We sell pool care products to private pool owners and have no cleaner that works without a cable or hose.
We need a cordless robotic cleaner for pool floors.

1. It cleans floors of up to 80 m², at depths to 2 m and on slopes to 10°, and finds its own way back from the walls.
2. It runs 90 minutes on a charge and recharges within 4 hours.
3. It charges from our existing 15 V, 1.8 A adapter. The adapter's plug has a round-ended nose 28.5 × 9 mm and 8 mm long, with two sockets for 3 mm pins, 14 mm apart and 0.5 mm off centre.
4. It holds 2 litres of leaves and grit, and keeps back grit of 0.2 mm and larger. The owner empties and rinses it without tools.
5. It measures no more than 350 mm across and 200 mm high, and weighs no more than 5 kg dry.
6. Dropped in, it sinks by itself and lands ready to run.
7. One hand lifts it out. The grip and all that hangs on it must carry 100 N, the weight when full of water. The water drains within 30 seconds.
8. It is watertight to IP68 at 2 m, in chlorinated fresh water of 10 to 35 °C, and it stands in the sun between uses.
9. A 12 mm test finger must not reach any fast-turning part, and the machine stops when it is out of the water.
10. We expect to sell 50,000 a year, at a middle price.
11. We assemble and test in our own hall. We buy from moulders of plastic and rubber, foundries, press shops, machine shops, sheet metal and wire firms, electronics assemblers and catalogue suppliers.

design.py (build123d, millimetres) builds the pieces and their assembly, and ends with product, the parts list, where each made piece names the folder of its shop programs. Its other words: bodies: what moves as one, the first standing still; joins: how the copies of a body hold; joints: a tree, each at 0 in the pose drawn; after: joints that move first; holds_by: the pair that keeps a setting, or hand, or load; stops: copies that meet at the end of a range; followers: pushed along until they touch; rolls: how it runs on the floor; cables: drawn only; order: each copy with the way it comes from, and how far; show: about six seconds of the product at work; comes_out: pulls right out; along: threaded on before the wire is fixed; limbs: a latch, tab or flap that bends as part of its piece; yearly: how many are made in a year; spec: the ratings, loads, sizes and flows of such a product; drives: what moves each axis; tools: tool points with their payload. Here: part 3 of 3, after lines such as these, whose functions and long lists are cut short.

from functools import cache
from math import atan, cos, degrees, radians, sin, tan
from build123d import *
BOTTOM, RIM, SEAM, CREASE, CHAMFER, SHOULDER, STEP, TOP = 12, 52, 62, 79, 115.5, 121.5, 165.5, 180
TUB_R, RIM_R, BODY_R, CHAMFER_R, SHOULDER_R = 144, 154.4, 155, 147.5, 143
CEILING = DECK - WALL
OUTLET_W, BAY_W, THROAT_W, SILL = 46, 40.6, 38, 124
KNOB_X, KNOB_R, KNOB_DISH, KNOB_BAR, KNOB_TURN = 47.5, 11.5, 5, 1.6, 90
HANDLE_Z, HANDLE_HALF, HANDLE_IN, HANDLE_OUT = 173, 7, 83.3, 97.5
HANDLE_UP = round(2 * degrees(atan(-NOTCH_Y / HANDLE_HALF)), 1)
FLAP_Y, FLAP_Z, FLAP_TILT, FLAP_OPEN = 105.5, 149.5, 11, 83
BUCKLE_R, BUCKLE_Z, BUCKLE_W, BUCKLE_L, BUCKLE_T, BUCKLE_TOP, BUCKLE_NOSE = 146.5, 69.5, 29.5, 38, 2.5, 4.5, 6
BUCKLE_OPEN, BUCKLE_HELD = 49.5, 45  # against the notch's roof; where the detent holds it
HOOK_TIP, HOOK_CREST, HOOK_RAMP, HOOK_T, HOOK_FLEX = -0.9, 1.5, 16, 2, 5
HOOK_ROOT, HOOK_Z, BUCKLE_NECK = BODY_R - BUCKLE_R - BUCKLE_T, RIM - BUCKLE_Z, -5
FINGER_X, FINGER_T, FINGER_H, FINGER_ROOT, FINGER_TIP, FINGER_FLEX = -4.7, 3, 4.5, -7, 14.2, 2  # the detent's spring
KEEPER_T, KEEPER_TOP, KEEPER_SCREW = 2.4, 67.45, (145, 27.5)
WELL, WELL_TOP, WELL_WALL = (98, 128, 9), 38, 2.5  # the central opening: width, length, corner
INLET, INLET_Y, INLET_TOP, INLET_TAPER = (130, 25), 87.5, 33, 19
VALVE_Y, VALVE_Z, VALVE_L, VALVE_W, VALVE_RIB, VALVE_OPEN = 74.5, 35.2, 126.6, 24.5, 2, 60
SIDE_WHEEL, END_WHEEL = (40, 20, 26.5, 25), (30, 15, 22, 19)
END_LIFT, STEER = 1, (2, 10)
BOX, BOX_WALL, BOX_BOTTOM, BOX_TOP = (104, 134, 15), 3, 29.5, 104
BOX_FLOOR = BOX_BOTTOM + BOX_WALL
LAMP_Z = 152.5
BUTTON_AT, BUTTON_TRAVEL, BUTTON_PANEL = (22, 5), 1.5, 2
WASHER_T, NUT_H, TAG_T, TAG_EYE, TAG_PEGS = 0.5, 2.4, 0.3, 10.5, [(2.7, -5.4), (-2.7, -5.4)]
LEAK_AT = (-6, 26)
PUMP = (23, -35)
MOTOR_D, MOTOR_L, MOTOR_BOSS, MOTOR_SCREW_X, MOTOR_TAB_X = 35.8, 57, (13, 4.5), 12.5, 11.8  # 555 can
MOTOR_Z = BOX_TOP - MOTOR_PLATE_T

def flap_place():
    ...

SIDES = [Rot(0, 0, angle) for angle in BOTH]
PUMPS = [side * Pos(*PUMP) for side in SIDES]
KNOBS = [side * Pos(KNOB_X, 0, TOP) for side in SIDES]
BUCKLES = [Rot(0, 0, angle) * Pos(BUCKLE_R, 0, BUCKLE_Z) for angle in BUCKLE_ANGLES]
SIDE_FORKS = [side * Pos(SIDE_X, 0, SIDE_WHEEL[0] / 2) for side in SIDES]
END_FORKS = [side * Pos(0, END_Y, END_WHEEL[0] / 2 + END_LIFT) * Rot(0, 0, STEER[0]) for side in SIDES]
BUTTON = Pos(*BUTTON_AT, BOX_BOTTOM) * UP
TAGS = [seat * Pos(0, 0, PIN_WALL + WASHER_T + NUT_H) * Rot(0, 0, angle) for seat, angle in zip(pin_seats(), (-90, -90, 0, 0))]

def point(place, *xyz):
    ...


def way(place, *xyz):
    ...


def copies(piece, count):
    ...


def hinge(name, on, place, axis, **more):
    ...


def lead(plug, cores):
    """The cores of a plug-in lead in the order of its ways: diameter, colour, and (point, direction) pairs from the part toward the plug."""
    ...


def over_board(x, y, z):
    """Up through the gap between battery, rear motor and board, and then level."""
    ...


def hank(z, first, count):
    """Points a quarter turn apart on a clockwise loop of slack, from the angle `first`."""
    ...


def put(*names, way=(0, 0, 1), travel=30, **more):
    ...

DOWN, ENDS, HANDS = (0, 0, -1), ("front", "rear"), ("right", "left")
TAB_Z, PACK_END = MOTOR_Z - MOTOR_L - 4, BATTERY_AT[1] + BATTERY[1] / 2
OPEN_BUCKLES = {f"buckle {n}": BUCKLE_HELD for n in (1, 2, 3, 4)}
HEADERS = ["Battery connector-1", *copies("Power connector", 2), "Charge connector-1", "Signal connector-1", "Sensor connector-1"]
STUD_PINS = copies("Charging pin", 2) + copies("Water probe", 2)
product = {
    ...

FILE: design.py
    "joints": [
        {"name": "top", "type": "slide", "on": "chassis", "moves": "top", "at": [0, 0, SEAM], "axis": [0, 0, 1], "range": [0, 60], "comes_out": True, "holds_by": "hand", "after": OPEN_BUCKLES},
        *[hinge(f"{end} pump", "top", pump * Pos(0, 0, MOTOR_Z), (0, 0, 1)) for end, pump in zip(ENDS, PUMPS)],
        *[hinge(f"{end} flap", "top", side * flap_place(), (-1, 0, 0), range=[0, FLAP_OPEN], holds_by="load") for end, side in zip(ENDS, SIDES)],
        *[hinge(f"{end} inlet", "chassis", side * Pos(0, VALVE_Y, VALVE_Z), (1, 0, 0), range=[0, VALVE_OPEN], holds_by="load") for end, side in zip(ENDS[::-1], SIDES)],
        *[hinge(f"{end} stem", "chassis", fork * Pos(0, 0, END_WHEEL[2]), (0, 0, 1), range=[0, STEER[1] - STEER[0]], holds_by=[f"End fork-{n}", "Chassis-1"])
          for n, (end, fork) in enumerate(zip(ENDS[::-1], END_FORKS), 1)],
        *[hinge(f"{end} wheel", f"{end} stem", fork, (1, 0, 0)) for end, fork in zip(ENDS[::-1], END_FORKS)],
        *[hinge(f"{hand} wheel", "chassis", fork, (1, 0, 0)) for hand, fork in zip(HANDS, SIDE_FORKS)],
        hinge("handle", "top", Pos(0, 0, HANDLE_Z), (1, 0, 0), range=[0, HANDLE_UP], holds_by="hand"),
        *[hinge(f"buckle {n}", "top", place, (0, -1, 0), range=[0, BUCKLE_OPEN], holds_by=[f"Buckle-{n}", f"detent {n}"]) for n, place in enumerate(BUCKLES, 1)],
        {"name": "cap", "type": "slide", "on": "top", "moves": "cap", "at": [0, 0, TOP], "axis": [0, 0, 1], "range": [0, 30], "comes_out": True, "holds_by": "hand",
         "after": {f"{hand} knob": KNOB_TURN for hand in HANDS}},
        *[hinge(f"{hand} knob", "cap", place, DOWN, range=[0, KNOB_TURN], holds_by=[f"Knob ring-{n}", f"Cap knob-{n}"]) for n, (hand, place) in enumerate(zip(HANDS, KNOBS), 1)],
        {"name": "button", "type": "slide", "on": "top", "moves": "button", "at": point(BUTTON, 0, 0, 0), "axis": [0, 0, 1], "range": [0, BUTTON_TRAVEL]},
    ],
    "limbs": [{"name": f"hook {n}", "of": f"Buckle-{n}", "box": [[-2, -BUCKLE_W, -BUCKLE_L], [HOOK_ROOT + BUCKLE_T + 1, BUCKLE_W, BUCKLE_NECK]],
               "at": point(place, HOOK_ROOT + BUCKLE_T / 2, 0, BUCKLE_NECK), "axis": way(place, 0, -1, 0), "range": [0, HOOK_FLEX]} for n, place in enumerate(BUCKLES, 1)]
    + [{"name": f"detent {n}", "of": f"Buckle keeper-{n}", "box": [[FINGER_X - FINGER_T - 0.5, FINGER_ROOT + 0.6, KEEPER_TOP - BUCKLE_Z - FINGER_H - 1], [FINGER_X + 0.5, FINGER_TIP + 0.3, 0]],
        "at": point(place, FINGER_X - FINGER_T / 2, FINGER_ROOT + 0.6, KEEPER_TOP - BUCKLE_Z - KEEPER_T / 2), "axis": [0, 0, 1], "range": [0, FINGER_FLEX]} for n, place in enumerate(BUCKLES, 1)],
    "followers": [follower for n in (1, 2, 3, 4) for follower in (
        {"joint": f"hook {n}", "between": [f"hook {n}", "Chassis-1"], "toward": -1},
        {"joint": f"detent {n}", "between": [f"detent {n}", f"Buckle-{n}"], "toward": -1})],
    "stops": [
        {"joint": "handle", "at": HANDLE_UP, "between": ["Handle-1", "Top plate-1"]},
        *[stop for n in (1, 2) for stop in (
            {"joint": f"{ENDS[n - 1]} flap", "at": 0, "between": [f"Outlet flap-{n}", "Upper shell-1"]},
            {"joint": f"{ENDS[2 - n]} inlet", "at": 0, "between": [f"Inlet plate-{n}", "Chassis-1"]},
            {"joint": f"{ENDS[2 - n]} inlet", "at": VALVE_OPEN, "between": [f"Inlet plate-{n}", "Chassis-1"]},
            {"joint": f"{HANDS[n - 1]} knob", "at": 0, "between": [f"Knob cam-{n}", "Cap-1"]},
            {"joint": f"{HANDS[n - 1]} knob", "at": KNOB_TURN, "between": [f"Knob cam-{n}", "Cap-1"]})],
    ],
    # The 11 W that the running motor loses go through its plate and the lid to the pool; the cans run about 30 K over the water.
    "drives": [{"joint": f"{end} pump", "by": [f"Motor-{n}", f"Motor shaft-{n}"], "rated": 0.07, "peak": 0.25, "speed": 18000} for n, end in enumerate(ENDS, 1)],
    "tools": [{"on": "Chassis-1", "at": [0, 0, WELL_TOP], "payload_kg": 2}],
    "rolls": {"along": [0, 1, 0], "wheels": [["right wheel", "Side wheel-1"], ["left wheel", "Side wheel-2"], ["rear wheel", "End wheel-1"], ["front wheel", "End wheel-2"]]},
    # Rails: 11.1 V from the battery, 3 A running and ramped to 5 A at the start, through the fuse F1; 15 V 1.8 A from the charging pins, through the switch Q6,
    # to the step-down charger U4; 3.3 V 20 mA from U1, fed by battery or adapter, for the controller U2 and the accelerometer U3, which feels the floor and the walls.
    # Front and rear motor: switches Q1 and Q2 with freewheel diodes, over the shunt R1, by plugs J2 and J3 and 0.75 mm2 cores. No brakes or encoders.
    # Battery with its thermistor J1, charging pins J4, status lamp J6 (Q4 green, Q5 red); button, leak sensor and water probes in one harness, J7.
    # The leads of pins and probes are soldered to their tags before these are nutted on.
    # On the button, dry probes, a leak, heat or overcurrent the controller switches both gates off. Q6 is off unless the controller finds
    # the box dry and the pack between 0 and 45 C. The buzzer sounds through the box's wall.
    "cables": [
        *lead("battery", [(d, colour, [((x, PACK_END, 97), (0, 1, 0)), ((x + 10, y, 96), (1, 0, -0.2)), ((end, y, 91), (1, -0.4, 0))])
                          for d, colour, x, y, end in ((1.8, "red", -22, 6, 22), (1, "yellow", -25, 8, 25), (1.8, "black", -28, 10, 28))]),
        *lead("front motor", [(1.8, colour, [((PUMP[0] + side * MOTOR_TAB_X, PUMP[1] + 1.8, TAB_Z), (0, 1, 0)), ((PUMP[0] + side * 14, -18, 54), (0, 0, 1)),
                                             ((PUMP[0] + side * 14, -18, 80), (0, 0, 1)), ((13 + side * 4, -1, z), (-0.3 - side * 0.3, 1, 0)), *hank(z, 180, 3)])
                              for side, colour, z in ((-1, "red", 94), (1, "black", 96))]),
        *lead("rear motor", [(1.8, colour, [((side * MOTOR_TAB_X - PUMP[0], -PUMP[1] - 1.8, TAB_Z), (0, -1, 0)), ((side * 14 - PUMP[0], 16, 55), (0, 0, 1)),
                                            ((-1, 16 + side, z - 3), (1, 0.8, 0.3)), *hank(z, 90, 2)]) for side, colour, z in ((1, "red", 89), (-1, "black", 91))]),
        *lead("charge", [(1.4, colour, [(point(tag, TAG_EYE, 0, TAG_T), (0, -1, 0.4)), ((2, y, 51), (-1, 0, 0)), *over_board(-7, y, z), ((end, 42, z + 2), (0.6, 1, 0))])
                         for tag, colour, y, z, end in zip(TAGS, ("red", "black"), (16.5, 14.5), (82, 84), (20, 23))]),
        *lead("lamp", [(1, colour, [((side, 0, LAMP_Z - 4), DOWN), ((side, 0, BOX_TOP + 2), DOWN), *hank(z, 180, 3), *hank(z - 14, 270, 3)])
                       for side, colour, z in ((-1, "red", 99.5), (1, "green", 98))]),
        *lead("sensors", [*[(1, colour, [(point(BUTTON, side * 2.5, 0, -23), (0, 0, 1)), ((12, 4 + side, 58), (-1, 0, -0.2)), ((0, 4 + side, 54), (-1, 0.2, 0)), *over_board(-6, 6 + side, 77)])
                            for side, colour in ((-1, "white"), (1, "black"))],
                          *[(1, colour, [((LEAK_AT[0] + side, LEAK_AT[1] - 8, BOX_FLOOR + 1), (0, 0, 1)), *over_board(-11 + side, 10 + side, 78)]) for side, colour in ((-1, "blue"), (1, "black"))],
                          *[(1, colour, [(point(tag, TAG_EYE, 0, TAG_T), (0, 0, 1)), *over_board(x, 12, 80)]) for tag, colour, x in zip(TAGS[2:], ("yellow", "black"), (-17, -14))]]),
    ],
    "order": [
        *[{"group": f"stud {n}", "steps": [{"put": [pin]}, put(f"Pin ring-{n}", travel=15)]} for n, pin in enumerate(STUD_PINS, 1)],
        {"group": "board", "steps": [{"put": ["Main board-1"]}, put(HEADERS, travel=10)]},
        {"group": "box", "steps": [
            {"put": ["Motor box-1"]},
            *[put(f"@stud {n}", way=DOWN, travel=35) for n in (1, 2, 3, 4)],
            put(copies("Pin washer", 4), "Leak sensor-1", travel=75), put(copies("Pin nut", 4), travel=75), put(copies("Solder tag", 4), travel=75), put(copies("Pin nut", 8)[4:], travel=75),
            put("Button body-1", "Button-1", way=DOWN, travel=35), put("Button nut-1", travel=75),
            put("Button boot-1", "Port plug-1", way=DOWN, travel=20), put("Boot ring-1", way=DOWN, travel=15), put(copies("Boot screw", 3), way=DOWN, travel=20),
            put("@board", travel=50), put(copies("Board screw", 4), travel=55),
            put("Battery-1", travel=75), put("Battery pad-1", "Lid gasket-1", travel=10)]},
        {"group": "lens", "steps": [{"put": ["Lamp lens-1"]}, put("Status lamp-1", way=DOWN, travel=15)]},
        *[{"group": f"motor {n}", "steps": [{"put": [f"Motor-{n}", f"Motor shaft-{n}"]}, put(f"Motor plate-{n}", travel=40), put(f"Motor screw-{n}", f"Motor screw-{n + 2}", travel=15)]} for n in (1, 2)],
        {"group": "lid", "steps": [
            {"put": ["Box lid-1"]},
            put(copies("Shaft seal", 2), travel=15), put(copies("Shaft seal", 4)[2:], travel=15), put("@lens", travel=15),
            put("@motor 1", way=DOWN, travel=45), put("@motor 2", way=DOWN, travel=45), put(copies("Motor plate screw", 8), way=DOWN, travel=20)]},
        # The closed unit is leak-tested from outside, by the pressure's decay in a chamber, so it needs no test port
        {"group": "sealed unit", "steps": [
            {"put": ["@box"]}, put("@lid", travel=70), put(copies("Lid screw", 12), travel=20),
            put(copies("Impeller", 2), travel=25), put(copies("Impeller screw", 2), travel=20)]},
        {"group": "plate", "steps": [
            {"put": ["Top plate-1"]}, put("Cap-1", travel=20), put(copies("Knob ring", 2), travel=12), put(copies("Cap knob", 2), travel=20),
            put(copies("Knob cam", 2), way=DOWN, travel=10), put(copies("Cam screw", 2), way=DOWN, travel=15)]},
        {"group": "top", "steps": [
            {"put": ["Upper shell-1"]}, put("Post mesh-1", travel=20), put("Handle-1", travel=20), put("@plate", travel=35), put(copies("Plate screw", 6), way=DOWN, travel=20),
            put("Pump duct-1", way=DOWN, travel=100), put(copies("Duct screw", 4), way=DOWN, travel=45),
            put("Outlet flap-1", way=(0, -1, 0), travel=25), put("Outlet flap-2", way=(0, 1, 0), travel=25),
            put("Flap pin-1", "Flap pin-4", way=(1, 0, 0), travel=10), put("Flap pin-2", "Flap pin-3", way=(-1, 0, 0), travel=10),
            put(copies("Buckle", 4), way=DOWN, travel=25), put(copies("Buckle keeper", 4), way=DOWN, travel=40), put(copies("Keeper screw", 8), way=DOWN, travel=20),
            put("@sealed unit", way=DOWN, travel=110), put(copies("Unit screw", 4), way=DOWN, travel=25)]},
        *[{"group": f"{kind} wheel {n}", "steps": [{"put": [f"{kind} fork-{n}"]}, put(f"{kind} wheel-{n}", way=DOWN, travel=35), put(f"{kind} axle-{n}", way=way(fork, 1, 0, 0), travel=32)]}
          for kind, forks in (("Side", SIDE_FORKS), ("End", END_FORKS)) for n, fork in enumerate(forks, 1)],
        # The frame is moulded round the mesh, not put on it
        {"group": "filter", "steps": [{"put": ["Filter mesh-1"]}, put("Filter frame-1", travel=45)]},
        {"group": "chassis", "steps": [
            {"put": ["Chassis-1"]}, put(copies("Ballast", 4), travel=50), put(copies("Ballast cover", 4), travel=20),
            put(copies("Drain valve", 2), way=DOWN, travel=10), put(copies("Drain screen", 2), travel=50),
            *[put(f"@{kind} wheel {n}", way=DOWN, travel=55) for kind in ("Side", "End") for n in (1, 2)],
            put(copies("Scraper", 2), way=DOWN, travel=20), put(copies("Inlet plate", 2), travel=35), put("@filter", travel=45)]},
        {"put": ["@top"]},
        put("@chassis", way=DOWN, travel=60),
    ],
    # One pump runs: its jet lifts its flap, both inlets open, and the robot rolls away from the jet. At the wall the other takes over.
    "show": [
        {"move": {"front pump": 720, "front flap": 75, "front inlet": 50, "rear inlet": 50}, "seconds": 0.6},
        {"move": {"front pump": 3600, "roll": 250}, "seconds": 1.5, "steady": True},
        {"move": {"front flap": 0, "rear flap": 75, "rear pump": 720}, "seconds": 0.6},
        {"move": {"rear pump": 3600, "roll": 0}, "seconds": 1.5, "steady": True},
        {"move": {"rear flap": 0, "front inlet": 0, "rear inlet": 0, "handle": 90, **{f"{end} stem": STEER[1] - STEER[0] for end in ENDS}}, "seconds": 0.8},
        {"move": {**OPEN_BUCKLES, "right knob": KNOB_TURN, "left knob": KNOB_TURN}, "seconds": 0.6},
        {"move": {"top": 60, "cap": 30}, "seconds": 0.8},
    ],
    "spec": {
        "size": [2 * BODY_R, 2 * BODY_R, TOP], "grams": 4100, "volts": 11.1, "watts": 30, "ip": 68, "run_hours": 1.5,
        "flows": [{"of": "water", "bar": 0.05, "in": [20, INLET_Y + 6, BOTTOM + 3], "out": [0, -FLAP_Y + 5, (SILL + CEILING) / 2],
                   "open": {"rear inlet": VALVE_OPEN, "front flap": 75}, "shut": {"rear inlet": 0, "front inlet": 0}, "bore": 5}],
        "loads": [{"on": "Handle-1", "newtons": 100, "way": [0, 1, 0], "at": [0, HANDLE_IN, HANDLE_Z]}],  # lifted out full of water: the raised handle is pulled in its own plane
    },
}
